**Kick-off: greenhouse crop monitoring robot**

We are to supply ten robots a year to an integrator who fits each one to a tomato grower's site. An adviser far away looks at the crop over the site's private 5G network. The product is a remotely driven wheeled cart whose camera can be raised, turned and tilted. The integrator adds and shifts small equipment on each cart with hand tools.

**Site**
- Aisles are sheeted soil without rails. The cart may be 750 mm wide and 850 mm long, and must turn round on a 1.4 m headland.
- Doors are 2.0 m high, passed with the camera lowered. Sills are up to 20 mm, taken at a crawl, and ramps up to 5 degrees.
- Air is 0 to 40 °C and damp, with drip from above. There is no hosing down.
- Two people lift it into a van: 50 kg at most.

**Pictures**
- Live 4K, with the lens anywhere from 1.2 to 1.8 m above the floor. Going from one end to the other takes 25 s at most.
- The view covers both rows and the way ahead, from 15 degrees below level to 75 above.
- The driver needs a view of the path while the main camera studies a plant.

**Driving and power**
- At least 1 m/s on the level.
- 24 V on board, and five hours on a charge at an average of 80 W. The site's 29 V, 5 A charger has a three-pole plug: plus, minus and inhibit.

**Safety**
- A stop button to ISO 13850, between 0.6 and 1.7 m above the floor, and a stop from the remote side or on loss of the radio link.
- It must hold on the ramp without power, stay upright there with the camera at the top, and not drive off while charging.
- One person must be able to push it out of an aisle with a flat battery.

**Cost**
Parts and assembly should stay under €15,000 a robot at ten a year. Processes and suppliers are open.

# The design

**What the aisle asks of the chassis**

I budget 39 kg and size loads at 45 kg, because small parts and cables always add up.

The headland decides the steering. A car-like cart with a 515 mm wheelbase and 40 degrees of lock turns its rear axle at 515 / tan 40° = 614 mm. With half the width added, it sweeps a circle of at least 1.9 m, which is too much. Two separately driven wheels and two swivel casters turn about the axle's middle. The farthest caster then sweeps about 615 mm, a circle of 1.23 m.

The driven tyres are 310 mm in diameter, for soft sheeting, and foam-filled, so they cannot go flat. The casters are 94 mm and lead when driving forward.

**A frame that the integrator can alter**

A welded tube frame would need a jig, and a new bracket for each site. I use 30 x 30 slotted aluminium, sawn and drilled. Its slots take lamps, clips and brackets anywhere. The box is 410 x 565 mm, from 222 to 452 mm above the floor.

The wheels stand outside it, 35 mm clear of the side panels. The side panels can therefore be plain rectangles of 5 mm acrylic, cut by laser. Formed covers would need tooling that ten robots cannot repay.

**Getting the lens to 1.8 m through a 2 m door**

The camera is a bought 4K dome with its own pan, tilt and slip ring. Designing a pan-tilt head for ten a year would cost more than it saves.

Hung from an arm in the usual way, its lens would lie 329 mm below the shelf. A lens at 1.8 m would then need its shelf at 2.13 m, and a fixed mast of that height does not pass the door. So the dome stands upright on its mount, with the lens 329 mm above the shelf. The mast ends at 1,789 mm, and I keep all the travel it allows: 1,012 mm, for a lens height of 1,060 to 2,072 mm.

**Lift: a screw that should hold by itself**

A belt would be faster but needs a brake to hold the camera. A Tr12 x 3 screw has a lead angle of about 5 degrees and holds while thread friction stays above 0.09. Greased bronze gives about 0.1. The gearmotor's drag helps, but a vibration test must show whether the motor needs a brake.

- Speed: 720 rpm x 3 mm = 36 mm/s, so 600 mm takes 17 s.
- Force: the camera weighs 3.9 kg and the carriage about 2 kg, together 58 N. The motor's 0.3 N m would give 628 N without friction. I rate the lift at 150 N.
- Moment: the camera stands 158 mm ahead of the screw, so 38 N x 0.158 m = 6 N m, and the shelf adds about 1.5. Two blocks on a 12 mm profile rail, 36 mm apart, carry it with 7.5 / 0.036 = 208 N each, against static ratings above 3 kN.

Two 608 bearings at the foot locate the screw. Its top journal slides in a 688 with 2 mm of float, so unequal growth of screw and mast does no harm. The mast is routed from 6061 flat bar, with the rail's seat and shoulder cut in one pass. Dowels line up the bearing block and top cap.

**Drive: enough for a sill, held back from rearing up**

A worm gearmotor resists being pushed with a flat battery. I put spur planetary gearing inside the wheel hub instead. A 200 W, 2,800 rpm motor drives a bought 10:1 stage, then an 18-tooth sun, three 27-tooth planets and a 72-tooth ring: 40:1 in all. That gives 70 rpm, or 1.14 m/s.

- Sill: with 168 N on the casters, a 20 mm step needs about 240 N of push. At the rated 20 N m a wheel the tyres give 2 x 20 / 0.155 = 258 N; the 27 N m peak gives 348 N.
- Planets: at 27 N m each tooth carries 27 / 0.045 / 3 = 200 N, or about 33 MPa in acetal. At 8 N m it is 10 MPa. Acetal yields near 65 MPa, but fatigue in a warm hub must still be worked out, or the planets made of steel.
- Rearing: I estimate the mass centre, camera raised, at 187 mm ahead of the axle and 620 mm high. At 39 kg the casters lift at 383 x 187 / 620 = 115 N of ground force, or 8.9 N m a wheel.

So the drivers give full current only up to 0.3 m/s, and their speed ramp of 1.5 m/s² keeps a free start to about half of what lifts the casters. Above 0.3 m/s they fold back to 8 N m. The spring brake of 0.2 N m on the rotor also gives 0.2 x 40 = 8 N m at the wheel, and should stop the cart without lifting the casters. That is only a tenth below 8.9 N m, on an estimated mass centre, so it has to be tested in reverse.

A quarter turn of the hub's bright cap frees a wheel by hand. A switch then keeps that wheel from being driven.

The hollow axle takes the wheel load 65 mm outside the frame. A milled plate ties it to the lower rail, and a cross bar joins the two plates below.

**Battery, stop loop and leads**

The 24 V, 20 Ah battery lies 415 mm ahead of the drive axle, where it helps to hold the casters down. An acrylic roof keeps drip off the electronics. Most leads from above come in under it from a low point, where water falls off.

One contactor feeds the wheels, the lift and the camera. Its coil runs through the stop button, the radio stop, an 8-degree tilt switch and the charge relay. Only the reset button closes it again. The charger's inhibit pole opens the same loop. The driving camera is on the permanent supply, so its picture survives a stop. Resistors hold the drivers' run and speed inputs low while the controller restarts.

The camera's single 8 mm Ethernet cable carries data and power. Where it moves, it needs bends of 60 mm radius. The shelf's clip ends up to 510 mm from the mast's, so a U needs 510 + π x 60 = 698 mm. I leave 800 mm free.

**Processes for ten a year**

No piece needs a mould or die. Bars are sawn, and the panels and most plates are laser-cut. Hubs and shafts are turned, and bearing seats are milled or turned from solid. The lift motor's cover is printed in nylon powder. Motors, reducers, brakes, ring gears, bearings and most electronics are bought.

**Assembly and service**

The lower frame comes first, then floor and electronics, top frame with tower, lift, and camera. The hubs are built as closed units and bolted on. All cables are laid and tested while the sides are open; then the roof slides in and the side panels go on.

The battery lifts out through the open top. A wheel comes off with six screws, leaving the gear case shut. A screwed-on rim flange lets the filled tyre slide off.

**Check against the brief**

- Width, length, door height: met, at 679, 762 and 1,789 mm; the length is to be checked again with larger casters, anti-tip wheels and bumpers, which have to share the 88 mm that are left.
- Headland: met, 1.23 m with the 94 mm casters; to be checked again with larger ones and the front bumper.
- Mass: 39 kg budgeted and up to 45 kg allowed for; to be weighed.
- Speed: 1.14 m/s by calculation; to be tested on sheeting.
- Sills: missed with the 94 mm casters. The motors push enough, but with both casters at the step the tyres need 240 N while carrying 273 N, a grip of 0.88. Damp sheeting may not give that; to be tested, also with one caster at a time. Larger casters must bring the push down: at 150 mm it is 168 x tan 43° = 157 N, a grip of 0.57. Much larger ones outgrow the length and the headland, so the grip of damp sheeting must be measured before they are chosen. Even 150 mm wheels, with the same room above them, lift the caster bar by 56 mm and drive its brackets into the lower front rail, so the front of the frame has to be laid out again.
- Ramp: the brakes hold 2 x 8 / 0.155 = 103 N against 38 N. The cart tips backward at atan(187 / 620) = 17 degrees. Both are met by calculation; the mass centre is to be checked.
- Lens height and time: met by calculation, 1,060 to 2,072 mm and 20 s with the screw kept to 600 rpm.
- Picture and view: the camera is ordered as 4K. The model tilts from 20 degrees below level to 90 above; the supplier must confirm that range. The mast hides a strip to the rear until the lens is above it, and the cable loop, drawn out to 310 mm on the left, can cross the view of that row.
- Path view: not shown yet. The driving camera's lens is 612 mm up, and the front rail hides the first 0.5 m of floor; its view angle must be specified to suit.
- Added equipment: met; the open slots of the posts and top rails take nuts without drilling.
- Supply and run time: 24 V, with a three-pole socket for the site's charger; 480 Wh / 80 W = 6 h nominal; five hours to be tested in the cold.
- Stop button: the height is met, at 1,046 mm. The plate behind the button is painted yellow, because bare aluminium would lack the background that ISO 13850 asks for; the rest of that standard is still to be assessed. Radio stop, charge inhibit and hand release are provided; to be tested. The radio stop hears only its own remote, whose reach to the adviser must be settled. A lost 5G link must open the loop too, which the model doesn't do yet.
- Pushing by hand: both wheels can be freed, but the force through the 40:1 gears has to be worked out and measured.
- Climate: the camera is ordered for -20 to 50 °C. The box is open at the top, so it resists drip only; to be tested. The other electronics need ratings for damp air at 40 °C.
- Cost: not costed; quotes must be set against the €15,000 before release. The bought camera, stock bars and flat panels serve it. The hub motors have many machined parts of their own and are the first place to look for savings.

Other weak spots:
- A sill hit at full speed can rear the cart, and then only the tilt switch acts by itself. Anti-tip wheels behind the drive axle must catch it, also if the brakes bite harder than 8 N m in reverse; their reach and height have to be worked out, to clear sills and ramps within the 850 mm length.
- There is no bumper. A soft one across each end must open the stop loop when touched. Braking from full speed at 45 kg takes 1.14² / (2 x 103 / 45) = 0.28 m on the level and 1.14² / (2 x (103 - 38) / 45) = 0.45 m down the ramp, more than a bumper can yield, so the push on a leg has to be tested on both.
- The cable loop is unguided and can brush the mast. It needs a guide that also keeps it out of the view.
- With both ends counted as pinned, the lift screw would whirl at about 760 rpm, close to its 720. The paired foot bearings should raise that; until a test shows it, the controller must keep the screw to 600 rpm, which takes 20 s.
- The camera's fixing holes must be checked against the supplier's drawing before the shelf is drilled.

The model below still has the small casters, and no anti-tip wheels, bumpers, cable guide or stop on a lost 5G link. I will not release it until all five are put right.

design.py (build123d, millimetres) builds the pieces and their assembly, and ends with product, the parts list, where each made piece names the folder of its shop programs. Its other words: bodies: what moves as one, the first standing still; joins: how the copies of a body hold; joints: a tree, each at 0 in the pose drawn; stops: copies that meet at the end of a range; couples: gears, screws, belts and cables; rolls: how it runs on the floor; cables: drawn only; order: each copy with the way it comes from, and how far; show: about six seconds of the product at work; along: threaded on before the wire is fixed; yearly: how many are made in a year; spec: the ratings, loads, sizes and flows of such a product; drives: what moves each axis; tools: tool points with their payload; unit: two parts of one bought reducer or screw; tolerances: datums, sizes and fits that matter, by piece. Part 1 of 4:

FILE: design.py
"""Greenhouse crop monitoring robot: a two-motor cart of slotted aluminium with a screw lift and a pan-tilt dome camera."""

from math import acos, cos, degrees, pi, radians, sin, sqrt, tan
from typing import NamedTuple

from build123d import *


UP, DOWN, RIGHT, LEFT, REAR, FRONT = (Vector(v) for v in ((0, 0, 1), (0, 0, -1), (1, 0, 0), (-1, 0, 0), (0, 1, 0), (0, -1, 0)))
SIDES, HANDS = (-1, 1), ("right", "left")  # as seen when it drives casters first
PITCH = {3: 0.5, 4: 0.7, 5: 0.8, 6: 1, 8: 1.25, 16: 1.5}
CLEARANCE = {3: 3.4, 4: 4.5, 5: 5.5, 6: 6.6, 8: 9}
COUNTERSINK = {3: 6.8, 4: 9.1, 5: 11.3}  # for ISO 10642 heads
BEARINGS = {"608": (8, 22, 7), "688": (8, 16, 5), "6004": (20, 42, 12), "6803": (17, 26, 5)}  # ISO 15: bore, outside, width
SEAT_OVER, SEAT_UNDER = 0.008, 0.012  # k5 shaft seats and N7 housings; g6 seats for a still inner ring
TURNING_SEAT = {"6004": 41.98, "6803": 25.985}  # the middle of N7, for outer rings that turn with the wheel: tight in aluminium up to 60 C
O_RING, GLAND = 1.5, (1.2, 2)  # the cord, and its groove's depth from the bore and width

# ---- Slotted extrusion, 30 series with 8 mm slots
BAR, HALF = 30, 15
SLOT_W, SLOT_LIP, SLOT_ROOM, SLOT_KNEE, SLOT_DEPTH, SLOT_FLOOR = 8.2, 2.2, 16.8, 5.2, 9, 9.2
CORE_D, VOID_D, VOID_AT, BAR_EDGE = 6.8, 4.2, 11.6, 2
END_THREAD, BOLT_SEAT = 20, (14, 9.5)
BRACKET, BRACKET_WALL, BRACKET_RIB, BRACKET_HOLE = 28, 4.5, 2.5, 17
END_CAP = 3

# ---- Frame: y = 0 is the drive axle, the casters are at -y
FRAME_X, FRAME_FRONT, FRAME_REAR, FRAME_LOW, FRAME_TOP = 205, -530, 35, 222, 452
RAIL_X, INNER_X = FRAME_X - HALF, FRAME_X - BAR
FRONT_Y, REAR_Y = FRAME_FRONT + HALF, FRAME_REAR - HALF
LOW_Z, TOP_Z = FRAME_LOW + HALF, FRAME_TOP - HALF
CASTER_H, CASTER_X, CASTER_D, CASTER_W, CASTER_TRAIL, FORK_W = 117, 150, 94, 28, 24, 42
LAMP_RAIL_Y, POST_RAIL_Y, FLOOR_RAIL_Y = -228, -97, (-429, -207)  # screws that end over a floor rail meet its slot
POST_X, BACKING_TOP, REAR_BAR_Z, REAR_BAR_END = 45, 1154, 823, 168
FRONT_POST_TOP, ARM_Z, ARM_LENGTH = 585, 570, 100
JOINT_PLATE, JOINT_PITCH = 3, 30
BUTTON_PLATE, BUTTON_Z, BUTTON_PITCH, BUTTON_SCREW_Z = (116, 110), 1020, 52, 40  # stop and reset between the backing posts, behind the mast
PANEL, PANEL_HOLE, PANEL_PITCH, PANEL_WASHER, NOTCH_W = 5, 7.5, 30, 1.6, 100
FLOOR = 3
FLOOR_TOP = FRAME_LOW + BAR + FLOOR
TOP_RAIL = FRAME_REAR - FRAME_FRONT
LOWER_RAIL = TOP_RAIL - BAR
FRONT_UPRIGHT = FRAME_TOP - BAR - CASTER_H - BAR
REAR_UPRIGHT = FRAME_TOP - FRAME_LOW - 2 * BAR
CROSS_RAIL, CASTER_BAR = 2 * INNER_X, 2 * FRAME_X
BACKING_POST, REAR_POST, FRONT_POST = BACKING_TOP - FRAME_TOP, REAR_BAR_Z - HALF - FRAME_TOP, FRONT_POST_TOP - FRAME_TOP
REAR_BAR = REAR_BAR_END - POST_RAIL_Y - HALF
LAMP_Z, LAMP_SIZE, LAMP_FACE_X, LAMP_SCREW_X = 493, 70, 122, 57
DRIVE_CAM, DRIVE_CAM_Y, DRIVE_CAM_SCREW = (50, 34, 42), -336, 30

# ---- Drive wheels: z of these pieces runs outward along the axle from the middle of the tyre
TYRE_D, TYRE_W, TRACK = 310, 49, 540
AXLE_Z, AXLE_BAR_Z = TYRE_D / 2, 115
AXLE_PLATE, AXLE_PLATE_W, AXLE_BOLT_Y = 8, 70, 20
AXLE_BAR = 2 * (FRAME_X - AXLE_PLATE)
BEAD_D, RIM_D, RIM_W, RIM_FLANGE, RIM_BORE = 203, 216, 36, 3, 186  # ETRTO 203 rim
SPOKES, SPOKE_W, FORK_ARM, FORK_R, FORK_ANGLE, WINDOW_EDGE = 6, 11, 5, 68, 13, 3.2
WEB = (-6, 4)
BOSS_D, WHEEL_SEAT, BOSS_BORE, BOSS_END, HUB_END, CAP_D, CAP_T = 88, 88.6, 83, 62.5, 65, 42, 4  # the bare seat is larger than the coated boss
RIM_RING_BORE, RIM_PCD = 183, 194.5  # the inboard flange is screwed on
# The gearing
HUB_D, RING_D, HUB_PCD = 120, 112, 103
MODULE, SUN_TEETH, PLANET_TEETH, RING_TEETH, BACKLASH, FIRST_STAGE = 1.25, 18, 27, 72, 0.1, 10
PLANET_R = MODULE * (SUN_TEETH + PLANET_TEETH) / 2
PLATE_FACE = FRAME_X - TRACK / 2
AXLE_END, AXLE_THREAD, AXLE_FLATS, AXLE_BORE, SLEEVE_D, SEAL = -96, 16, 13, 8, 25, (25, 35, 5)
INNER_BEARING, COVER_FACE, COVER_FLOOR, COVER_BOSS, SKIRT_END = -58, -47, -42, -64, -40
BORE_CLIP = (44.5, 1.85, 1.75)  # DIN 472, 42 mm: the groove's diameter and width, and the clip
CARRIER, CARRIER_D, LEAD_GROOVE, DUCT_WALL, DUCT_LID = (-41, -33), 76, (10, 6), 1.2, 1
GEARS = (-31, -17)
GEAR_W = GEARS[1] - GEARS[0]
PIN_FOOT, PIN_COLLAR, PIN_END, PIN_SPACER, PIN_SEAT = 12, 14, -13, (10, 3), (7.5, 4.4)
PLANET_BEARINGS = (GEARS[0], GEARS[0] + BEARINGS["688"][2] + PIN_SPACER[1])
MOTOR_PLATE, MOTOR_D, STATOR_D, MOTOR_BORE, MOTOR_PCD, LEAD_R = (-15, -9, -7), 81, 66, 64, 73, 27
LEAD_BUSH = (7, 8)
REDUCER_D, REDUCER_END, REDUCER_PILOT, REDUCER_PCD, SUN_BORE, SUN_KEY = 46, 9, 26, 36, 10, (3, 6.4)
STACK, COIL_END, AIR_GAP_D, ROTOR_BORE, ROTOR_SHAFT_D, ROTOR_FLAT = (16, 31), 3.5, 40, 14, 8, 3.3
INNER_SHIELD, OUTER_SHIELD, SHIELD_SEATS, SHIELD_BOSS, SHIELD_NOTCH, END_FLOAT = (9.4, 11.9), (36, 39), (65, 67), 22, 10, 0.5
BRAKE, BRAKE_D, BRAKE_PCD = (40, 52), 48, 40
RELEASE_D, RELEASE_FLATS, RELEASE_TURN = 8, 6, 90
TUBE_END, MOTOR_END, OUTER_BEARING, BOSS_SCREW_Z = 51, 55, 56, 58.5
OUTER_SEAL, SEAL_LEDGE, STUB_RECESS = (17, 23, 3), (21.5, 0.8), (13, 62)

# ---- Lift: x and y of these pieces start at the screw's axis
LIFT_Y, MAST_W, MAST_BACK, MAST_FRONT, MAST_FOOT, MAST_TOP, TOP_CAP = -158, 42, 38, -25, 645, 1789, 12
MAST_LENGTH = MAST_TOP - TOP_CAP - MAST_FOOT
BACK_WALL, SIDE_WALL, COVER_WALL, COVER_SEAM, OPENING, STRIP_W, STRIP = 10, 5.5, 1, 8, 30, 22, 1
COVER_SCREW_Y, COVER_SCREW_TOP, COVER_SCREW_PITCH, COVER_SCREWS = 3, 1712, 150, 8
MAST_PORTS = [(s * 15, 33) for s in SIDES]
DOWEL, MAST_DOWELS, RAIL_SHOULDER = (3, 10), [(s * 18.25, 14) for s in SIDES], 1  # they set the screw's bearings and the rail in line
MAST_PLATE, MAST_PLATE_Z, MAST_SCREW_X, POST_SCREW_Z = (108, 60, 8), (667, 1116, 1716), 11, 20
TAIL_W, TAIL_END, TAIL_SCREW = 58, 607, (22.5, 626)  # the lowest plate reaches down behind the bearing block
HOUSING_W, HOUSING_FRONT, HOUSING_SEAM, SHOULDER_Z, MOTOR_COVER, MOTOR_COVER_WALL = 54, -54, 576, 605, 130, 2
BLOCK_H = MAST_FOOT - HOUSING_SEAM
CARRIAGE_Z, CARRIAGE_LOW, CARRIAGE_HIGH = 1168, 712, 1724
GUIDE_FOOT, GUIDE_LENGTH, GUIDE_PITCH = 668, 1100, 100
GUIDE_RAIL, GUIDE_BLOCK, GUIDE_HOLES, GUIDE_Z = (12, 8), (27, 13, 34.7), (20, 15), 18  # MGN12C
SCREW_D, SCREW_LEAD, NUT_D, NUT_LENGTH, NUT_FLANGE = 12, 3, 20, 13, 5  # Tr12 x 3
NUT_SCREWS, NUT_PLAN = [(s * 9.5, -11.5) for s in SIDES], (-17, 12)
SLIDER_W, SLIDER_L, SLIDER_FACE, EAR, EAR_L, EAR_END, EAR_SCREW = 29, 90, -22.5, 3, 16, -36, (-31.2, 37)
SLIDER_BACK = MAST_BACK - BACK_WALL - GUIDE_BLOCK[1]
TONGUE_BACK, TONGUE_SCREW_Z = -26.5, 20
RETAINER, RETAINER_SCREWS = (28.5, 26, 8), [(s * 9, -16) for s in SIDES]
LIFT_PLATE, LIFT_PLATE_SCREWS = 10, [(sx * 19, sy * 14) for sx in SIDES for sy in SIDES]
GEARMOTOR_D, GEARMOTOR_L, GEARMOTOR_PCD, GEARMOTOR_PILOT, COUPLING = 36, 105, 28, 18, (20, 4, 29)
COUPLING_SCREW = (-6.5, 4)  # from the axis, and from each end
SWITCH_HOLE, SWITCH_AT, SWITCH, MAGNET_AT, BUFFER_Y = (9.5, 18), (-9.6, 19), (6, 10), (-9, 41.5), -14
TABLE, SHELF_PLATE, SHELF_FLANGE, SHELF_BOLT = (100, 8), (124, 124, 3), 16, 41
CHANNEL, CHANNEL_WALL, CHANNEL_X, CHANNEL_L, CHANNEL_SLIT = 38, 2, 38, 204, 14
SHELF_BACK = LIFT_Y + EAR_END - TABLE[1] - SHELF_PLATE[2]

# ---- Dome camera, bought with its pendant mount: z of these pieces starts at the top of the shelf
CAMERA_Y, SHELF_TOP = -316, CARRIAGE_Z + CHANNEL / 2
FOOT_D, FOOT_TOP_D, FOOT_H, FOOT_SEAM, FOOT_PCD, FOOT_SCREW_SEAT = 154, 151, 42, 0.6, 124, (8, 63)
SHOULDER, DOME_FOOT, DOME_WAIST, NECK_D, NECK_FOOT = (147, 66), (96, 76), (80, 93), 52, 104
COLLAR_D, COLLAR_HUB, COLLAR_FOOT, COLLAR_SHOULDER, COLLAR_TOP, COLLAR_SEAM = 91, 60, 138, 145, 163, (85, 1.5)
BODY_FOOT_D, BODY_CONE, BODY_KNEE, BODY_D, BODY_TOP = 102, (142, 177), (152, 186), 160, 260
SKIRT_D, SKIRT_GAP, SKIRT_RIM, SKIRT_TOP, BALL_D, BALL_Z, BALL_WALL, SEAM_LEAN = 158, 0.8, 266.5, 277, 150, 329, 2.5, 25
TILT_RANGE = (-20, 90)
FOOT_BOLT_Y, FOOT_THREAD = 30, 12  # four blind M6 holes under the mount
DATA_SOCKET, DATA_THREAD, DATA_PLUG = (19, 3.5), (12, 8), (16, 12, 34)  # IEC 61076-2-109, M12 x 1 X-coded: the socket's hexagon, the thread, the plug's nut and length
PAN_PIVOT, PIVOT_PLAY = (40, 50, 20, 5), 0.05
ZOOM, TILT_PIVOT, CHEEK = (78, 46, 52), 12, (26, 6)

# ---- Electrics on the floor plate
BATTERY, BATTERY_Y, STRAP_X, STRAP, STRAP_W, STRAP_BEND, STRAP_FOOT = (260, 110, 120), -415, 70, 1.5, 20, 2, 24
PAD, PAD_FITTED = 6, 4
STOP_ANGLE, STOP_LENGTH, STOP_Y, STOP_HOLE = (25, 3), 40, -393, (15, 10)
STOP_X = BATTERY[0] / 2 + 0.5
ROOF, ROOF_X, ROOF_Y, ROOF_POST, ROOF_GAP = 3, 173, (-325, -8), 90, -344
ROOF_SCREWS = [(s * 165, y) for s in SIDES for y in (-315, -40)]
STRAP_TOP = BATTERY[2] + PAD_FITTED
STRAP_HOLE = BATTERY[1] / 2 + STRAP_BEND + STRAP_FOOT - 8
CONTROL_BOARD, CONTROL_Y, CONTROL_HOLE, BOARD, SPACER_L = (130, 80), -122, 5, 1.6, 8
UNIT_EAR, UNIT_PLATE = 7, 3
UNITS = {  # case size, number of sockets, and where its copies stand
    "Wheel driver": ((70, 66, 30), 4, [(-120, -52), (120, -52)]),
    "Contactor": ((66, 44, 48), 6, [(-42, -37)]),
    "Tilt switch": ((44, 44, 26), 3, [(40, -37)]),
    "Charge relay": ((50, 30, 22), 4, [(-96, -162)]),
    "Radio stop receiver": ((44, 40, 22), 3, [(96, -160)]),
    "Fuse holder": ((44, 44, 26), 3, [(166, -458)]),
    "Terminal block": ((130, 16, 20), 8, [(0, -192)]),
    "Converter 5 V": ((50, 40, 22), 2, [(-152, -160)]),
    "Converter 12 V": ((50, 40, 22), 2, [(152, -160)]),
    "Computer": ((100, 80, 34), 4, [(-100, -272)]),
    "Router": ((100, 80, 44), 3, [(100, -272)]),
    "PoE injector": ((50, 80, 30), 3, [(0, -272)]),
}
DRIVER_SOCKETS, USB_PLUG = {"phases": 0, "Hall": 1, "supply": 2, "command": 3}, 35
CONTROL_PLUGS = {
    "right brake": (-48, 32), "right driver": (-33, 32), "right lamp": (-18, 32), "supply": (0, 31), "left lamp": (18, 32), "left driver": (33, 32), "left brake": (48, 32),
    "lift motor": (42, -32), "lower switch": (24, -32), "upper switch": (10, -32), "computer": (-65, -12)}
PLUG_H, MOTOR_PLUG, MOTOR_PLUG_AT = 7, (12.5, 26), {-1: (-120, -258, 100), 1: (120, -258, 196)}
CAMERA_CABLE, CLIP_STAND, CLIP_REACH, CLIP_TAB, CLIP_W = 8, 5.5, 12.5, 3, 10
# The camera cable is high-flex PUR Ethernet cable for moving bends of 7.5 diameters, laid with 800 free between the upper clips of shelf and mast
LOOP_BEND, LOOP_RISE, LOOP_X, LOOP_BIGHT = 8 * CAMERA_CABLE, (1280, 1395), 310, ((-205, 1335), (-55, 1410))
SHELF_CLIPS = [(55.5, SHELF_BACK, CARRIAGE_Z + s * SHELF_BOLT) for s in SIDES]  # where the clips' screws go in
MAST_CLIPS = [(MAST_W / 2, LIFT_Y + MAST_BACK - BACK_WALL / 2, z) for z in (1255, 1010)]
GROMMETS, GROMMET_D = [(s * 120, -345) for s in SIDES], 18
FLOOR_SCREWS = [(s * x, y) for s in SIDES for x, y in ((RAIL_X, -400), (RAIL_X, -70), (100, FLOOR_RAIL_Y[1]))]
PANEL_DEVICE_Z, PANEL_DEVICE_D, MAIN_SWITCH_X, CHARGE_X = 370, 22.5, 20, -70
DEVICE_KEY = (3.2, 24.1)  # IEC 60947-5-1: width of the key way, and the hole's height over it
CLINCH = (5.4, 7.9, 2, 0.9)  # M4 self-clinching nut: shank and body diameters, body and shank heights


# ======== Modelling helpers


class Bore(NamedTuple):
    """A machined hole: where it starts, the way out of the piece there, and its size."""

    at: tuple
    out: Vector
    d: float
    depth: float
    kind: str = "drill"  # drill, tap, ream or flat
    blind: bool = False
    seat: tuple = None  # a counterbore's diameter and depth
    sink: float = 0  # a countersink's diameter

    @property
    def core(self):
        return round(round((self.d - PITCH[self.d]) * 20 + 0.01) / 20, 2) if self.kind == "tap" else self.d

    @property
    def drilled(self):
        return self.depth + (3 * PITCH[self.d] if self.kind == "tap" and self.blind else 0)


def tapped(at, out, d, depth, blind=True):
    return Bore(at, out, d, depth, "tap", blind)


def clear(at, out, screw, depth, seat=None, sunk=False):
    return Bore(at, out, CLEARANCE[screw], depth, seat=seat, sink=COUNTERSINK[screw] * sunk if sunk else 0)


def dowel_hole(at, out, depth, blind=True):
    return Bore(at, out, DOWEL[0], depth, "ream", blind)


def drill(holes):
    """Cuts the holes from the part that is being built."""
    for hole in holes:
        r, mouth = hole.core / 2, Plane(hole.at, z_dir=-Vector(hole.out))
        start, ahead = mouth.offset(-0.5), 0.5
        tools = [Solid.make_cylinder(r, hole.drilled + ahead + 0.3 * (not hole.blind), start)]
        if hole.blind and hole.kind != "flat":
            tools.append(Solid.make_cone(r, 0, r / tan(radians(59)), mouth.offset(hole.drilled)))
        if hole.kind == "tap":
            tools.append(Solid.make_cylinder(hole.d / 2, hole.depth + ahead + 0.3 * (not hole.blind), start))
        if hole.seat:
            tools.append(Solid.make_cylinder(hole.seat[0] / 2, hole.seat[1] + ahead, start))
        if hole.sink:
            tools.append(Solid.make_cone(hole.sink / 2, r, hole.sink / 2 - r, mouth))
        for tool in tools:
            add(tool, mode=Mode.SUBTRACT)


def polar(r, angle, *z):
    return (r * cos(radians(angle)), r * sin(radians(angle)), *z)


def circle_of(pcd, count, z, start=0):
    return [polar(pcd / 2, start + k * 360 / count, z) for k in range(count)]


def outline(corners, plane=Plane.XY):
    """A polygon; a third number at a corner rounds it (positive) or chamfers it (negative)."""
    with BuildSketch(plane) as sketch:
        Polygon(*[c[:2] for c in corners], align=None)
        for x, y, edge in (c for c in corners if len(c) == 3):
            corner = sketch.vertices().sort_by_distance((x, y, 0))[0]
            fillet(corner, edge) if edge > 0 else chamfer(corner, -edge)
    return sketch.sketch


def turn(section, mode=Mode.ADD):
    """Revolves a half section of (radius, z) corners about z."""
    revolve(outline(section, Plane.XZ), Axis.Z, mode=mode)


def block(x, y, z, mode=Mode.ADD):
    """A box between the limits given for each axis."""
    with Locations((min(x), min(y), min(z))):
        Box(abs(x[1] - x[0]), abs(y[1] - y[0]), abs(z[1] - z[0]), align=Align.MIN, mode=mode)


def rod(d, at, way, length, mode=Mode.ADD):
    add(Solid.make_cylinder(d / 2, length, Plane(at, z_dir=way)), mode=mode)


def across(width):
    return (-width / 2, width / 2)


def ring(bore, outside, z0, z1):
    return [(bore / 2, z0), (outside / 2, z0), (outside / 2, z1), (bore / 2, z1)]


def sector(r, start, end):
    return [(0, 0), *[polar(r, start + (end - start) * k / 4) for k in range(5)]]


def tooth_flank(teeth, inner, outer, play, steps):
    """Radius and half angle (degrees) along the 20 degree involute flank of a tooth that is thinner by play."""
    pitch_r, pressure = MODULE * teeth / 2, radians(20)
    base = pitch_r * cos(pressure)
    involute = lambda angle: tan(angle) - angle
    start = max(inner, base)
    radii = [start + (outer - start) * k / steps for k in range(steps + 1)]
    return [(r, degrees(pi / 2 / teeth - play / 2 / pitch_r + involute(pressure) - involute(acos(base / r)))) for r in radii]


def gear_outline(teeth, addendum=1, dedendum=1.25, play=BACKLASH):
    root, tip = MODULE * (teeth / 2 - dedendum), MODULE * (teeth / 2 + addendum)
    flank, step = tooth_flank(teeth, root, tip, play, 2), 360 / teeth
    with BuildSketch() as gear:
        with BuildLine():
            for middle in (k * step for k in range(teeth)):
                for side in SIDES:
                    ThreePointArc(*[polar(r, middle + side * half) for r, half in flank])
                    if flank[0][0] > root:
                        Line(polar(root, middle + side * flank[0][1]), polar(flank[0][0], middle + side * flank[0][1]))
                ThreePointArc(*[polar(tip, middle + k * flank[-1][1]) for k in (-1, 0, 1)])
                ThreePointArc(polar(root, middle + flank[0][1]), polar(root, middle + step / 2), polar(root, middle + step - flank[0][1]))
        make_face()
    return gear.sketch


def flat_piece(corners, thickness, holes=()):
    """A plate cut from sheet, with round holes (x, y, diameter)."""
    with BuildPart() as plate:
        extrude(outline(corners), thickness, dir=UP)
        for x, y, d in holes:
            rod(d, (x, y, 0), UP, thickness, Mode.SUBTRACT)
    return plate.part


def rounded_box(x, y, r):
    return [(x[0], y[0], r), (x[1], y[0], r), (x[1], y[1], r), (x[0], y[1], r)]


# ======== Frame


def slot_section():
    with BuildSketch() as section:
        RectangleRounded(BAR, BAR, BAR_EDGE)
        Circle(CORE_D / 2, mode=Mode.SUBTRACT)
        with GridLocations(2 * VOID_AT, 2 * VOID_AT, 2, 2):
            Circle(VOID_D / 2, mode=Mode.SUBTRACT)
        half = [(HALF, SLOT_W / 2), (HALF - SLOT_LIP, SLOT_W / 2), (HALF - SLOT_LIP, SLOT_ROOM / 2), (HALF - SLOT_KNEE, SLOT_ROOM / 2), (HALF - SLOT_DEPTH, SLOT_FLOOR / 2)]
        with PolarLocations(0, 4):
            Polygon(*half, *[(x, -y) for x, y in reversed(half)], align=None, mode=Mode.SUBTRACT)
    return section.sketch


def slotted_bar(length, holes=()):
    with BuildPart() as bar:
        extrude(slot_section(), length)
        drill(holes)
    return bar.part


def end_threads(*ends):
    return [tapped((0, 0, z), UP if z else DOWN, 8, END_THREAD) for z in ends]


def bolt_seats(*places):
    return [clear((HALF, 0, z), RIGHT, 8, BAR, BOLT_SEAT) for z in places]


TOP_RAIL_HOLES = bolt_seats(HALF, TOP_RAIL - HALF)
TOP_RAIL_SIDE_HOLES = [clear((0, s * HALF, POST_RAIL_Y - FRAME_FRONT), REAR * s, 8, BAR, BOLT_SEAT) for s in SIDES]  # seats on both sides, for either hand
LOWER_RAIL_HOLES = end_threads(0) + [clear((HALF, 0, LOWER_RAIL - HALF), RIGHT, 8, BAR)]
FRONT_UPRIGHT_HOLES = end_threads(0, FRONT_UPRIGHT) + bolt_seats(LOW_Z - CASTER_H - BAR)
REAR_UPRIGHT_HOLES = end_threads(0, REAR_UPRIGHT)
CASTER_BAR_HOLES = bolt_seats(HALF, CASTER_BAR - HALF)
AXLE_BAR_HOLES = end_threads(0, AXLE_BAR)
# Every joint of the tower is drawn up by a bolt in the core, so that it does not rack
POST_RAIL_HOLES = bolt_seats(INNER_X - POST_X, INNER_X + POST_X) + end_threads(0, CROSS_RAIL)
BACKING_POST_HOLES = bolt_seats(REAR_BAR_Z - FRAME_TOP) + end_threads(0)
REAR_POST_HOLES = end_threads(0, REAR_POST)
REAR_BAR_HOLES = bolt_seats(REAR_Y - POST_RAIL_Y - HALF) + end_threads(0)


def make_top_rail():
    return slotted_bar(TOP_RAIL, TOP_RAIL_HOLES + TOP_RAIL_SIDE_HOLES)


def make_lower_rail():
    return slotted_bar(LOWER_RAIL, LOWER_RAIL_HOLES)


def make_front_upright():
    return slotted_bar(FRONT_UPRIGHT, FRONT_UPRIGHT_HOLES)


def make_rear_upright():
    return slotted_bar(REAR_UPRIGHT, REAR_UPRIGHT_HOLES)


def make_cross_rail():
    return slotted_bar(CROSS_RAIL)


def make_post_rail():
    return slotted_bar(CROSS_RAIL, POST_RAIL_HOLES)


def make_caster_bar():
    return slotted_bar(CASTER_BAR, CASTER_BAR_HOLES)


def make_axle_bar():
    return slotted_bar(AXLE_BAR, AXLE_BAR_HOLES)


def make_backing_post():
    return slotted_bar(BACKING_POST, BACKING_POST_HOLES)


def make_rear_post():
    return slotted_bar(REAR_POST, REAR_POST_HOLES)


def make_rear_bar():
    return slotted_bar(REAR_BAR, REAR_BAR_HOLES)


def make_front_post():
    return slotted_bar(FRONT_POST)


def make_camera_arm():
    return slotted_bar(ARM_LENGTH)


TEE_SCREWS = [(-JOINT_PITCH / 2 - 3, 0), (JOINT_PITCH / 2 + 3, 0), (0, -1.5 * JOINT_PITCH)]
CORNER_SCREWS = [(0, 0), (1.25 * JOINT_PITCH, 0), (0, -1.25 * JOINT_PITCH)]
GUSSET_SCREWS = [(0, -16), *CORNER_SCREWS[1:]]  # the corner's screw stands beside the frame bolt's seat


def make_tee_plate():
    arm, leg, edge = JOINT_PITCH + 1, 2 * JOINT_PITCH - 2, HALF - 2
    corners = [(-arm, edge, 3), (-arm, -edge, 3), (-edge, -edge, 5), (-edge, -leg, 3), (edge, -leg, 3), (edge, -edge, 5), (arm, -edge, 3), (arm, edge, 3)]
    return flat_piece(corners, JOINT_PLATE, [(x, y, CLEARANCE[6]) for x, y in TEE_SCREWS])


def joint_triangle(screws):
    edge = HALF - 2
    leg = CORNER_SCREWS[1][0] + edge
    corners = [(-edge, edge, 3), (-edge, -leg, 3), (edge, -leg, 3), (leg, -edge, 3), (leg, edge, 3)]
    return flat_piece(corners, JOINT_PLATE, [(x, y, CLEARANCE[6]) for x, y in screws])


def make_corner_plate():
    return joint_triangle(CORNER_SCREWS)


def make_frame_gusset():
    return joint_triangle(GUSSET_SCREWS)


# Panels are drawn with x along the frame and y as the height; the side panels are plain, with no wheel arch
PANEL_Z = (FRAME_LOW, FRAME_TOP)
SIDE_SCREWS = [p for k in (1, 2) for p in ((FRONT_Y + k * PANEL_PITCH, TOP_Z), (FRONT_Y, TOP_Z - k * PANEL_PITCH), (REAR_Y - k * PANEL_PITCH, LOW_Z), (REAR_Y, LOW_Z + k * PANEL_PITCH))]
END_SCREWS = [p for s in SIDES for z, inward in ((TOP_Z, -1), (LOW_Z, 1)) for p in ((s * (RAIL_X - PANEL_PITCH), z), (s * RAIL_X, z + inward * PANEL_PITCH))]
REAR_SCREWS = END_SCREWS[1::2]


def make_side_panel():
    return flat_piece(rounded_box((FRAME_FRONT, FRAME_REAR), PANEL_Z, 1), PANEL, [(y, z, PANEL_HOLE) for y, z in SIDE_SCREWS])


def make_front_panel():
    corners = rounded_box(across(2 * (FRAME_X + PANEL)), PANEL_Z, 1)
    corners[1:1] = [(-NOTCH_W / 2, FRAME_LOW, 1), (-NOTCH_W / 2, FRAME_LOW + BAR, 2), (NOTCH_W / 2, FRAME_LOW + BAR, 2), (NOTCH_W / 2, FRAME_LOW, 1)]
    return flat_piece(corners, PANEL, [(x, z, PANEL_HOLE) for x, z in END_SCREWS])


def cut_device_holes(places, thickness):
    """Keyed holes to IEC 60947-5-1."""
    for x, y in places:
        rod(PANEL_DEVICE_D, (x, y, 0), UP, thickness, Mode.SUBTRACT)
        extrude(outline(rounded_box((x - DEVICE_KEY[0] / 2, x + DEVICE_KEY[0] / 2), (y, y - PANEL_DEVICE_D / 2 + DEVICE_KEY[1]), 0.5)), thickness, dir=UP, mode=Mode.SUBTRACT)


def make_rear_panel():
    with BuildPart() as panel:
        add(flat_piece(rounded_box(across(2 * (FRAME_X + PANEL)), PANEL_Z, 1), PANEL, [(x, z, PANEL_HOLE) for x, z in REAR_SCREWS]))
        cut_device_holes([(x, PANEL_DEVICE_Z) for x in (MAIN_SWITCH_X, CHARGE_X)], PANEL)
    return panel.part


BUTTON_SCREWS = [(sx * POST_X, sz * BUTTON_SCREW_Z) for sx in SIDES for sz in SIDES]


def make_button_plate():
    with BuildPart() as plate:
        add(flat_piece(rounded_box(*map(across, BUTTON_PLATE), 3), JOINT_PLATE, [(x, z, CLEARANCE[6]) for x, z in BUTTON_SCREWS]))
        cut_device_holes([(0, s * BUTTON_PITCH / 2) for s in SIDES], JOINT_PLATE)
    return plate.part


def make_roof():
    """It keeps drip and spray from the open top off the electrics"""
    return flat_piece(rounded_box(across(2 * ROOF_X), ROOF_Y, 3), ROOF, [(x, y, CLEARANCE[4] + 0.5) for x, y in ROOF_SCREWS])


def unit_screws(name):
    (_, length, _), _, places = UNITS[name]
    return [[(x, y + s * (length / 2 + UNIT_EAR)) for s in SIDES] for x, y in places]


CONTROL_HOLES = [(sx * (CONTROL_BOARD[0] / 2 - CONTROL_HOLE), sy * (CONTROL_BOARD[1] / 2 - CONTROL_HOLE)) for sx in SIDES for sy in SIDES]
STRAP_SCREWS = [(sx * STRAP_X, BATTERY_Y + sy * STRAP_HOLE) for sx in SIDES for sy in SIDES]
STOP_SCREWS = [(sx * (STOP_X + STOP_HOLE[0]), STOP_Y + sy * STOP_HOLE[1]) for sx in SIDES for sy in SIDES]
FLOOR_HOLES = [Bore((x, y, FLOOR), UP, CLINCH[0], FLOOR) for x, y in STRAP_SCREWS + STOP_SCREWS]
FLOOR_HOLES += [tapped((x, y, FLOOR), UP, 4, FLOOR, False) for x, y in ROOF_SCREWS]
FLOOR_HOLES += [tapped((x, y, FLOOR), UP, 3, FLOOR, False) for name in UNITS for pair in unit_screws(name) for x, y in pair]
FLOOR_HOLES += [tapped((x, CONTROL_Y + y, FLOOR), UP, 3, FLOOR, False) for x, y in CONTROL_HOLES]


def make_floor_plate(threads=True):
    corners = rounded_box(across(2 * FRAME_X - 2), (FRAME_FRONT + BAR + 1, FRAME_REAR - BAR - 1), 3)
    with BuildPart() as floor:
        add(flat_piece(corners, FLOOR, [(x, y, CLEARANCE[6]) for x, y in FLOOR_SCREWS] + [(x, y, GROMMET_D) for x, y in GROMMETS]))
        drill(FLOOR_HOLES * threads)
    return floor.part


def make_battery_strap():
    inner, top, end = BATTERY[1] / 2 + STRAP_BEND, STRAP_TOP, BATTERY[1] / 2 + STRAP_BEND + STRAP_FOOT
    tight, wide = STRAP_BEND, STRAP_BEND + STRAP
    under, over = [(end, 0), (inner, 0, wide), (inner, top, tight)], [(inner + STRAP, top + STRAP, wide), (inner + STRAP, STRAP, tight), (end, STRAP)]
    flip = lambda corners: [(-c[0], *c[1:]) for c in reversed(corners)]
    with BuildPart() as strap:
        extrude(outline(under + flip(under) + flip(over) + over, Plane.XZ), STRAP_W / 2, both=True)
        drill([clear((s * STRAP_HOLE, 0, STRAP), UP, 4, STRAP) for s in SIDES])
    return strap.part


STOP_HOLES = [clear((STOP_HOLE[0], STOP_ANGLE[1], s * STOP_HOLE[1]), REAR, 4, STOP_ANGLE[1]) for s in SIDES]


def make_battery_stop():
    leg, wall = STOP_ANGLE
    with BuildPart() as stop:
        extrude(outline([(0, 0), (leg, 0), (leg, wall), (wall, wall), (wall, leg), (0, leg)]), STOP_LENGTH / 2, both=True)
        drill(STOP_HOLES)
    return stop.part


# The axle plate lies with its outer face on z = 0; y is the height above the axle
AXLE_PLATE_Y = (AXLE_BAR_Z - HALF - AXLE_Z, FRAME_LOW - AXLE_Z)
AXLE_PLATE_HOLES = [clear((0, AXLE_BAR_Z - AXLE_Z, AXLE_PLATE), UP, 8, AXLE_PLATE)] + [clear((s * AXLE_BOLT_Y, AXLE_PLATE_Y[1], HALF), REAR, 8, AXLE_PLATE) for s in SIDES]


def axle_eye():
    with BuildSketch() as eye:
        Circle(AXLE_THREAD / 2 + 0.15)
        Rectangle(2 * AXLE_THREAD, AXLE_FLATS + 0.1, mode=Mode.INTERSECT)
        fillet(eye.vertices(), 2.2)
    return eye.sketch


def make_axle_plate():
    (low, top), half = AXLE_PLATE_Y, AXLE_PLATE_W / 2
    with BuildPart() as plate:
        extrude(outline([(-HALF, low, 4), (HALF, low, 4), (half, 0, 20), (half, top), (-half, top), (-half, 0, 20)]), AXLE_PLATE, dir=UP)
        block((-half, half), (top - AXLE_PLATE, top), (0, BAR))
        extrude(axle_eye(), AXLE_PLATE, mode=Mode.SUBTRACT)
        drill(AXLE_PLATE_HOLES)
    return plate.part


# ======== Hub motor and wheel

PLANET_ANGLES = (0, 120, 240)
HOUSING = {size: outside - SEAT_OVER for size, (_, outside, _) in BEARINGS.items()}
AXLE_SHOULDER = INNER_BEARING + BEARINGS["6004"][2]
JOURNAL = BEARINGS["6004"][0] - SEAT_UNDER  # the axle nut clamps the inner ring between sleeve and shoulder
AXLE_SECTION = [
    (AXLE_BORE / 2, AXLE_END, -0.5), (AXLE_THREAD / 2, AXLE_END, -1.2), (AXLE_THREAD / 2, PLATE_FACE + 1), (JOURNAL / 2, PLATE_FACE + 1, -0.5), (JOURNAL / 2, AXLE_SHOULDER),
    (SLEEVE_D / 2, AXLE_SHOULDER), (SLEEVE_D / 2, CARRIER[0], 1), (CARRIER_D / 2, CARRIER[0], -0.5), (CARRIER_D / 2, CARRIER[1], -0.5), (AXLE_BORE / 2, CARRIER[1])]
AXLE_HOLES = [Bore(polar(PLANET_R, a, CARRIER[1]), UP, PIN_FOOT, CARRIER[1] - CARRIER[0], "ream") for a in PLANET_ANGLES]


def lead_groove(inset=0):
    with BuildSketch(Plane.XY.offset(CARRIER[1])) as groove:
        with Locations((-LEAD_R / 2, 0)):
            SlotCenterToCenter(LEAD_R, LEAD_GROOVE[0] - 2 * inset)
    return groove.sketch


def make_axle():
    with BuildPart() as axle:
        turn(AXLE_SECTION)
        for s in SIDES:
            block((s * AXLE_FLATS / 2, s * AXLE_THREAD), across(2 * AXLE_THREAD), (AXLE_END, PLATE_FACE + 0.5), Mode.SUBTRACT)
        extrude(lead_groove(), -LEAD_GROOVE[1], mode=Mode.SUBTRACT)
        drill(AXLE_HOLES)
    return axle.part


def make_lead_duct():
    """It covers the groove and rises between two planets to the lead bush, so that no lead can reach a gear."""
    floor, top, play = CARRIER[1] - LEAD_GROOVE[1], MOTOR_PLATE[0] - 1.2, 0.15
    with BuildPart() as duct:
        for inset, roof, bend, mode in ((play, CARRIER[1] + DUCT_LID, 4, Mode.ADD), (play + DUCT_WALL, CARRIER[1], 5, Mode.SUBTRACT)):
            half = LEAD_GROOVE[0] / 2 - inset
            extrude(outline([(-LEAD_R, floor), (0, floor), (0, roof), (half - LEAD_R, roof, bend), (half - LEAD_R, top), (-LEAD_R, top)], Plane.XZ), half, both=True, mode=mode)
            for x, end in ((0, roof), (-LEAD_R, top)):
                rod(2 * half, (x, 0, floor), UP, end - floor, mode)
    return duct.part


SLEEVE_SECTION = [(JOURNAL / 2 + 0.04, PLATE_FACE, -0.3), (SLEEVE_D / 2, PLATE_FACE, -0.3), (SLEEVE_D / 2, INNER_BEARING, -0.8), (JOURNAL / 2 + 0.04, INNER_BEARING, -0.3)]


def make_seal_sleeve():
    with BuildPart() as sleeve:
        turn(SLEEVE_SECTION)
    return sleeve.part


GEAR_ROOM, O_RING_Z, O_RING_GROOVE = 95, -35.5, (109.7, 2)
MAIN_SEAT, CLIP_SPAN = TURNING_SEAT["6004"], (AXLE_SHOULDER, AXLE_SHOULDER + BORE_CLIP[1])  # the 6004 locates the wheel, between a shoulder and a circlip
INNER_COVER_SECTION = [
    (SEAL[1] / 2, COVER_BOSS, -0.5), (26, COVER_BOSS, -1), (26, COVER_FACE, 2), (HUB_D / 2, COVER_FACE, -1), (HUB_D / 2, SKIRT_END - 0.4), (RING_D / 2 - 0.02, SKIRT_END - 0.4),
    (RING_D / 2 - 0.02, O_RING_Z - O_RING_GROOVE[1] / 2), (O_RING_GROOVE[0] / 2, O_RING_Z - O_RING_GROOVE[1] / 2), (O_RING_GROOVE[0] / 2, O_RING_Z + O_RING_GROOVE[1] / 2),
    (RING_D / 2 - 0.02, O_RING_Z + O_RING_GROOVE[1] / 2), (RING_D / 2 - 0.02, GEARS[0], -0.5), (GEAR_ROOM / 2, GEARS[0]), (GEAR_ROOM / 2, COVER_FLOOR, 1),
    (MAIN_SEAT / 2, COVER_FLOOR, -0.5), (MAIN_SEAT / 2, CLIP_SPAN[1]), (BORE_CLIP[0] / 2, CLIP_SPAN[1]), (BORE_CLIP[0] / 2, CLIP_SPAN[0]), (MAIN_SEAT / 2, CLIP_SPAN[0]),
    (MAIN_SEAT / 2, INNER_BEARING), (SEAL[1] / 2, INNER_BEARING)]
INNER_COVER_HOLES = [clear(p, DOWN, 4, GEARS[0] - COVER_FACE) for p in circle_of(HUB_PCD, SPOKES, COVER_FACE, 180 / SPOKES)]


def make_inner_cover():
    with BuildPart() as cover:
        turn(INNER_COVER_SECTION)
        drill(INNER_COVER_HOLES)
    return cover.part


RING_ADDENDUM = 0.8  # short, to clear the planets' roots
RING_TIP_D = MODULE * (RING_TEETH - 2 * RING_ADDENDUM)
RING_SECTION = [(RING_TIP_D / 2 - 0.2, GEARS[0]), (RING_D / 2 - 0.06, GEARS[0], -0.5), (RING_D / 2 - 0.06, GEARS[1], -0.5), (RING_TIP_D / 2 - 0.2, GEARS[1])]
RING_HOLES = [clear(p, UP, 4, GEAR_W) for p in circle_of(HUB_PCD, SPOKES, GEARS[1], 180 / SPOKES)]


def ring_gaps():
    return gear_outline(RING_TEETH, 1.25, RING_ADDENDUM, -BACKLASH)


def make_ring_gear():
    with BuildPart() as gear:
        turn(RING_SECTION)
        extrude(ring_gaps().moved(Pos(0, 0, GEARS[0])), GEAR_W, dir=UP, mode=Mode.SUBTRACT)
        drill(RING_HOLES)
    return gear.part


# The rib between its two bearings keeps a planet in place when heat eases the fit
PLANET_RIB = (PLANET_BEARINGS[0] + BEARINGS["688"][2], PLANET_BEARINGS[1])
PLANET_SHOULDER = PLANET_BEARINGS[1] + BEARINGS["688"][2]
PLANET_SEAT, PLANET_TIP_D = BEARINGS["688"][1] - 0.08, MODULE * (PLANET_TEETH + 2)
PLANET_SECTION = [
    (PLANET_SEAT / 2, GEARS[0], -0.5), (PLANET_TIP_D / 2, GEARS[0]), (PLANET_TIP_D / 2, GEARS[1]), (PLANET_SEAT / 2, GEARS[1], -0.5),
    (PLANET_SEAT / 2, PLANET_RIB[1]), (7, PLANET_RIB[1]), (7, PLANET_RIB[0]), (PLANET_SEAT / 2, PLANET_RIB[0])]


def make_planet_gear():
    with BuildPart() as gear:
        extrude(gear_outline(PLANET_TEETH).moved(Pos(0, 0, GEARS[0])), GEAR_W, dir=UP)
        mouth = lambda z, inward: [(0, z), (PLANET_SEAT / 2 + 0.5, z), (PLANET_SEAT / 2, z + 0.5 * inward)]
        turn(mouth(GEARS[1], -1) + PLANET_SECTION[4:] + mouth(GEARS[0], 1)[::-1], Mode.SUBTRACT)
    return gear.part


SUN_SECTION = [(SUN_BORE / 2, GEARS[0], -0.3), (MODULE * (SUN_TEETH + 2) / 2, GEARS[0]), (MODULE * (SUN_TEETH + 2) / 2, GEARS[1]), (SUN_BORE / 2, GEARS[1], -0.3)]


def make_sun_gear():
    with BuildPart() as gear:
        extrude(gear_outline(SUN_TEETH).moved(Pos(0, 0, GEARS[0])), GEAR_W, dir=UP)
        rod(SUN_BORE, (0, 0, GEARS[0]), UP, GEAR_W, Mode.SUBTRACT)
        chamfer([e for e in gear.edges().filter_by(GeomType.CIRCLE) if abs(e.radius - SUN_BORE / 2) < 1e-3], 0.3)
        block((0, SUN_KEY[1]), across(SUN_KEY[0]), GEARS, Mode.SUBTRACT)  # DIN 6885 keyway
    return gear.part


# The motor's three screws pass through the pins from behind the carrier: it lifts off whole, and the planets slide off after it
PIN_D, PIN_PRESS, PIN_BORE, PIN_SCREW_Z = BEARINGS["688"][0] - SEAT_UNDER, 0.036, CLEARANCE[4], CARRIER[0] + PIN_SEAT[1]
PIN_SECTION = [
    (PIN_SEAT[0] / 2, CARRIER[0]), ((PIN_FOOT + PIN_PRESS) / 2, CARRIER[0], -0.5), ((PIN_FOOT + PIN_PRESS) / 2, CARRIER[1]), (PIN_COLLAR / 2, CARRIER[1]), (PIN_COLLAR / 2, CARRIER[1] + 1.2),
    (PIN_SPACER[0] / 2, CARRIER[1] + 1.2), (PIN_SPACER[0] / 2, GEARS[0]), (PIN_D / 2, GEARS[0]), (PIN_D / 2, PLANET_SHOULDER + 0.5), (3.98, PLANET_SHOULDER + 1), (3.98, PIN_END, -0.4),
    (PIN_BORE / 2, PIN_END), (PIN_BORE / 2, PIN_SCREW_Z), (PIN_SEAT[0] / 2, PIN_SCREW_Z)]


def make_planet_pin():
    with BuildPart() as pin:
        turn(PIN_SECTION)
    return pin.part


PIN_SPACER_SECTION = ring(8.1, PIN_SPACER[0], 0, PIN_SPACER[1])


def make_pin_spacer():
    with BuildPart() as spacer:
        turn(PIN_SPACER_SECTION)
    return spacer.part

MOTOR_PLATE_T = MOTOR_PLATE[2] - MOTOR_PLATE[0]
TUBE_ANGLE, REDUCER_ANGLE = 90, 60
MOTOR_PLATE_SECTION = [
    (REDUCER_PILOT / 2, MOTOR_PLATE[0]), (MOTOR_D / 2, MOTOR_PLATE[0], -0.3), (MOTOR_D / 2, MOTOR_PLATE[1]), (MOTOR_BORE / 2 - 0.02, MOTOR_PLATE[1]),
    (MOTOR_BORE / 2 - 0.02, MOTOR_PLATE[2], -0.3), (REDUCER_PILOT / 2, MOTOR_PLATE[2], -0.3)]
MOTOR_PLATE_HOLES = [
    *[Bore(polar(PLANET_R, a, MOTOR_PLATE[0]), DOWN, 4, MOTOR_PLATE_T, "tap", seat=(8.05, PIN_END - MOTOR_PLATE[0] + 0.4)) for a in PLANET_ANGLES],
    *[clear(p, DOWN, 3, MOTOR_PLATE_T, sunk=True) for p in circle_of(MOTOR_PCD, 3, MOTOR_PLATE[0], TUBE_ANGLE) + circle_of(REDUCER_PCD, 3, MOTOR_PLATE[0], REDUCER_ANGLE)],
    Bore((-LEAD_R, 0, MOTOR_PLATE[0]), DOWN, LEAD_BUSH[1], MOTOR_PLATE_T)]


def make_motor_plate():
    with BuildPart() as plate:
        turn(MOTOR_PLATE_SECTION)
        drill(MOTOR_PLATE_HOLES)
    return plate.part


MOTOR_TUBE_SECTION = [
    (MOTOR_BORE / 2, MOTOR_PLATE[1], -0.3), (MOTOR_D / 2, MOTOR_PLATE[1], -0.3), (MOTOR_D / 2, TUBE_END, -0.3), (SHIELD_SEATS[1] / 2, TUBE_END, -0.5), (SHIELD_SEATS[1] / 2, OUTER_SHIELD[0]),
    (STATOR_D / 2, OUTER_SHIELD[0]), (STATOR_D / 2, STACK[0]), (SHIELD_SEATS[0] / 2, STACK[0]), (SHIELD_SEATS[0] / 2, INNER_SHIELD[0]), (MOTOR_BORE / 2, INNER_SHIELD[0])]
MOTOR_TUBE_HOLES = [tapped(p, out, 3, 8) for z, out in ((MOTOR_PLATE[1], DOWN), (TUBE_END, UP)) for p in circle_of(MOTOR_PCD, 3, z, TUBE_ANGLE)]


def make_motor_tube():
    with BuildPart() as tube:
        turn(MOTOR_TUBE_SECTION)
        drill(MOTOR_TUBE_HOLES)
    return tube.part


# The rotor runs in a 688 at each end: the inner one locates it, the outer one floats in its seat
SHIELD_PRESS, SHIELD_LIP, FLOATING_SEAT = 0.04, 13, BEARINGS["688"][1] + 0.02
ROTOR_BEARINGS = (STACK[0] - 0.5 - BEARINGS["688"][2], STACK[1] + 0.5)
ROTOR_SPAN = (STACK[0] - 0.5, ROTOR_BEARINGS[1] + BEARINGS["688"][2])
INNER_SHIELD_SECTION = [
    (SHIELD_LIP / 2, INNER_SHIELD[0]), ((SHIELD_SEATS[0] + SHIELD_PRESS) / 2, INNER_SHIELD[0], -0.3), ((SHIELD_SEATS[0] + SHIELD_PRESS) / 2, INNER_SHIELD[1]), (SHIELD_BOSS / 2, INNER_SHIELD[1], 1),
    (SHIELD_BOSS / 2, ROTOR_SPAN[0], -0.3), (FLOATING_SEAT / 2, ROTOR_SPAN[0], -0.4), (FLOATING_SEAT / 2, ROTOR_BEARINGS[0]), (SHIELD_LIP / 2, ROTOR_BEARINGS[0])]
OUTER_SHIELD_SECTION = [
    (FLOATING_SEAT / 2, ROTOR_BEARINGS[1], -0.4), (SHIELD_BOSS / 2, ROTOR_BEARINGS[1], -0.3), (SHIELD_BOSS / 2, OUTER_SHIELD[0], 1), ((SHIELD_SEATS[1] + SHIELD_PRESS) / 2, OUTER_SHIELD[0], -0.3),
    ((SHIELD_SEATS[1] + SHIELD_PRESS) / 2, OUTER_SHIELD[1]), (SHIELD_LIP / 2, OUTER_SHIELD[1]), (SHIELD_LIP / 2, ROTOR_SPAN[1] + END_FLOAT), (FLOATING_SEAT / 2, ROTOR_SPAN[1] + END_FLOAT)]


def shield(section):
    """The motor's leads lie in the notch in its rim."""
    with BuildPart() as disc:
        turn(section)
        with BuildSketch(), Locations((-LEAD_R - SHIELD_NOTCH / 2, 0)):
            SlotCenterToCenter(SHIELD_NOTCH, SHIELD_NOTCH)
        extrude(amount=TUBE_END, mode=Mode.SUBTRACT)
    return disc.part


def make_inner_shield():
    return shield(INNER_SHIELD_SECTION)


def make_outer_shield():
    return shield(OUTER_SHIELD_SECTION)


# The hard anodised stub slides in the 6803 and is the outer seal's track; an O-ring closes its bore round the brake's spindle
STUB_D, STUB_BORE, ROTOR_END = BEARINGS["6803"][0] - 0.03, RELEASE_D + 0.5, BRAKE[0] + 5
SPINDLE_GLAND = (RELEASE_D + 2 * GLAND[0], BRAKE[1] + GLAND[1])
MOTOR_CAP_SECTION = [
    (SPINDLE_GLAND[0] / 2, BRAKE[1]), (BRAKE_D / 2 + 0.02, BRAKE[1]), (BRAKE_D / 2 + 0.02, TUBE_END - 2, -0.4), (SHIELD_SEATS[1] / 2 - 0.02, TUBE_END - 2, -0.5), (SHIELD_SEATS[1] / 2 - 0.02, TUBE_END),
    (MOTOR_D / 2, TUBE_END), (MOTOR_D / 2, MOTOR_END, -0.3), (STUB_D / 2, MOTOR_END, 0.6), (STUB_D / 2, HUB_END, -0.5), (STUB_RECESS[0] / 2, HUB_END), (STUB_RECESS[0] / 2, STUB_RECESS[1]),
    (STUB_BORE / 2, STUB_RECESS[1]), (STUB_BORE / 2, SPINDLE_GLAND[1]), (SPINDLE_GLAND[0] / 2, SPINDLE_GLAND[1])]
MOTOR_CAP_HOLES = [clear(p, UP, 3, MOTOR_END - TUBE_END, sunk=True) for p in circle_of(MOTOR_PCD, 3, MOTOR_END, TUBE_ANGLE) + circle_of(BRAKE_PCD, 3, MOTOR_END, TUBE_ANGLE + 60)]


def make_motor_cap():
    with BuildPart() as cap:
        turn(MOTOR_CAP_SECTION)
        drill(MOTOR_CAP_HOLES)
    return cap.part


ROTOR_START, SHAFT_R = REDUCER_END - 7, ROTOR_SHAFT_D / 2 - 0.015
ROTOR_JOURNAL, ROTOR_SHOULDER = (BEARINGS["688"][0] + SEAT_OVER) / 2, 5.2
ROTOR_SHAFT_SECTION = [
    (0, ROTOR_START), (SHAFT_R, ROTOR_START, -0.4), (SHAFT_R, ROTOR_BEARINGS[0] - 0.8), (ROTOR_JOURNAL, ROTOR_BEARINGS[0] - 0.3), (ROTOR_JOURNAL, ROTOR_SPAN[0]), (ROTOR_SHOULDER, ROTOR_SPAN[0]), (ROTOR_SHOULDER, STACK[0]),
    (ROTOR_BORE / 2 - 0.02, STACK[0], -0.4), (ROTOR_BORE / 2 - 0.02, STACK[1], -0.4), (ROTOR_SHOULDER, STACK[1]), (ROTOR_SHOULDER, ROTOR_BEARINGS[1]), (ROTOR_JOURNAL, ROTOR_BEARINGS[1]),
    (ROTOR_JOURNAL, ROTOR_SPAN[1] + 0.3), (SHAFT_R, ROTOR_SPAN[1] + 0.8), (SHAFT_R, ROTOR_END, -0.4), (0, ROTOR_END)]
ROTOR_FLATS = [(ROTOR_START - 2, REDUCER_END + 0.5), (BRAKE[0] - 2, BRAKE[1])]


def make_rotor_shaft():
    with BuildPart() as shaft:
        turn(ROTOR_SHAFT_SECTION)
        for span in ROTOR_FLATS:
            block((ROTOR_FLAT, ROTOR_SHAFT_D), across(ROTOR_SHAFT_D), span, Mode.SUBTRACT)
    return shaft.part


HUB_SHELL_SECTION = [
    (RING_D / 2, SKIRT_END, -0.8), (HUB_D / 2, SKIRT_END, -0.4), (HUB_D / 2, WEB[0], 3), (WHEEL_SEAT / 2, WEB[0]), (WHEEL_SEAT / 2, WEB[1] - 1), (BOSS_D / 2, WEB[1]),
    (BOSS_D / 2, BOSS_END, -0.3), (BOSS_BORE / 2, BOSS_END, -0.3), (BOSS_BORE / 2, MOTOR_PLATE[0]), (GEAR_ROOM / 2, MOTOR_PLATE[0]), (GEAR_ROOM / 2, GEARS[1]), (RING_D / 2, GEARS[1])]
BOSS_SCREW_ANGLES = (90, 210, 330)
HUB_SHELL_THREADS = [tapped(p, DOWN, 4, WEB[0] - GEARS[1], False) for p in circle_of(HUB_PCD, 2 * SPOKES, GEARS[1])]  # in turn for the wheel and for the gear case
BOSS_HOLES = [clear(polar(BOSS_D / 2, a, BOSS_SCREW_Z), Vector(polar(1, a)), 3, (BOSS_D - BOSS_BORE) / 2, sunk=True) for a in BOSS_SCREW_ANGLES]  # flush, so that the wheel slides off over them


def make_hub_shell():
    with BuildPart() as shell:
        turn(HUB_SHELL_SECTION)
        drill(HUB_SHELL_THREADS + BOSS_HOLES)
    return shell.part


STUB_SEAT, STUB_SHOULDER = TURNING_SEAT["6803"], OUTER_BEARING + BEARINGS["6803"][2]
OUTER_SEAL_Z = STUB_SHOULDER + SEAL_LEDGE[1]
OUTER_COVER_SECTION = [
    (STUB_SEAT / 2, OUTER_BEARING, -0.5), (BOSS_BORE / 2 - 0.02, OUTER_BEARING, -0.3), (BOSS_BORE / 2 - 0.02, BOSS_END), (BOSS_D / 2, BOSS_END), (BOSS_D / 2, HUB_END, 1.2),
    (OUTER_SEAL[1] / 2, HUB_END, -0.3), (OUTER_SEAL[1] / 2, OUTER_SEAL_Z), (SEAL_LEDGE[0] / 2, OUTER_SEAL_Z), (SEAL_LEDGE[0] / 2, STUB_SHOULDER), (STUB_SEAT / 2, STUB_SHOULDER)]
OUTER_COVER_HOLES = [tapped(polar(BOSS_BORE / 2, a, BOSS_SCREW_Z), Vector(polar(1, a)), 3, 7) for a in BOSS_SCREW_ANGLES]


def make_outer_cover():
    with BuildPart() as cover:
        turn(OUTER_COVER_SECTION)
        drill(OUTER_COVER_HOLES)
    return cover.part


# The bright cap stands still on the brake's spindle; a quarter turn by its knurled rim frees the wheel without current
CAP_FACE, CAP_HUB = HUB_END + 0.5, (STUB_RECESS[0] - 0.6, STUB_RECESS[1] + 0.5)
HUB_CAP_SECTION = [(0, CAP_HUB[1]), (CAP_HUB[0] / 2, CAP_HUB[1], -0.4), (CAP_HUB[0] / 2, CAP_FACE), (CAP_D / 2, CAP_FACE, -0.3), (CAP_D / 2, CAP_FACE + CAP_T, -0.6), (0, CAP_FACE + CAP_T)]
HUB_CAP_HOLES = [clear((0, 0, CAP_FACE + CAP_T), UP, 3, CAP_T, sunk=True)]


def make_hub_cap():
    with BuildPart() as cap:
        turn(HUB_CAP_SECTION)
        block(across(CAP_D), across(RELEASE_FLATS), (CAP_HUB[1], CAP_FACE), Mode.SUBTRACT)
        drill(HUB_CAP_HOLES)
    return cap.part


BEAD_Z = RIM_W / 2 - RIM_FLANGE
WHEEL_SECTION = [
    (WHEEL_SEAT / 2 + 0.04, WEB[0], -0.8), (RIM_BORE / 2, WEB[0], 1.5), (RIM_BORE / 2, -BEAD_Z, -0.4), (BEAD_D / 2, -BEAD_Z, -0.8), (BEAD_D / 2, BEAD_Z), (RIM_D / 2, BEAD_Z),
    (RIM_D / 2, RIM_W / 2, -0.8), (RIM_BORE / 2 + 5, RIM_W / 2, 2), (RIM_BORE / 2, WEB[1], 1.5), (WHEEL_SEAT / 2 + 0.04, WEB[1], -0.4)]
WHEEL_HOLES = [clear(p, UP, 4, WEB[1] - WEB[0]) for p in circle_of(HUB_PCD, SPOKES, WEB[1])]
RIM_THREADS = [tapped(p, DOWN, 4, 10) for p in circle_of(RIM_PCD, SPOKES, -BEAD_Z)]


def make_rim_ring():
    """The loose flange: the filled tyre slides onto its seat, and this squeezes its beads."""
    with BuildPart() as flange:
        with BuildSketch():
            Circle(RIM_D / 2)
            Circle(RIM_RING_BORE / 2, mode=Mode.SUBTRACT)
            with PolarLocations(RIM_PCD / 2, SPOKES):
                Circle(CLEARANCE[4] / 2, mode=Mode.SUBTRACT)
        extrude(amount=RIM_FLANGE)
    return flange.part
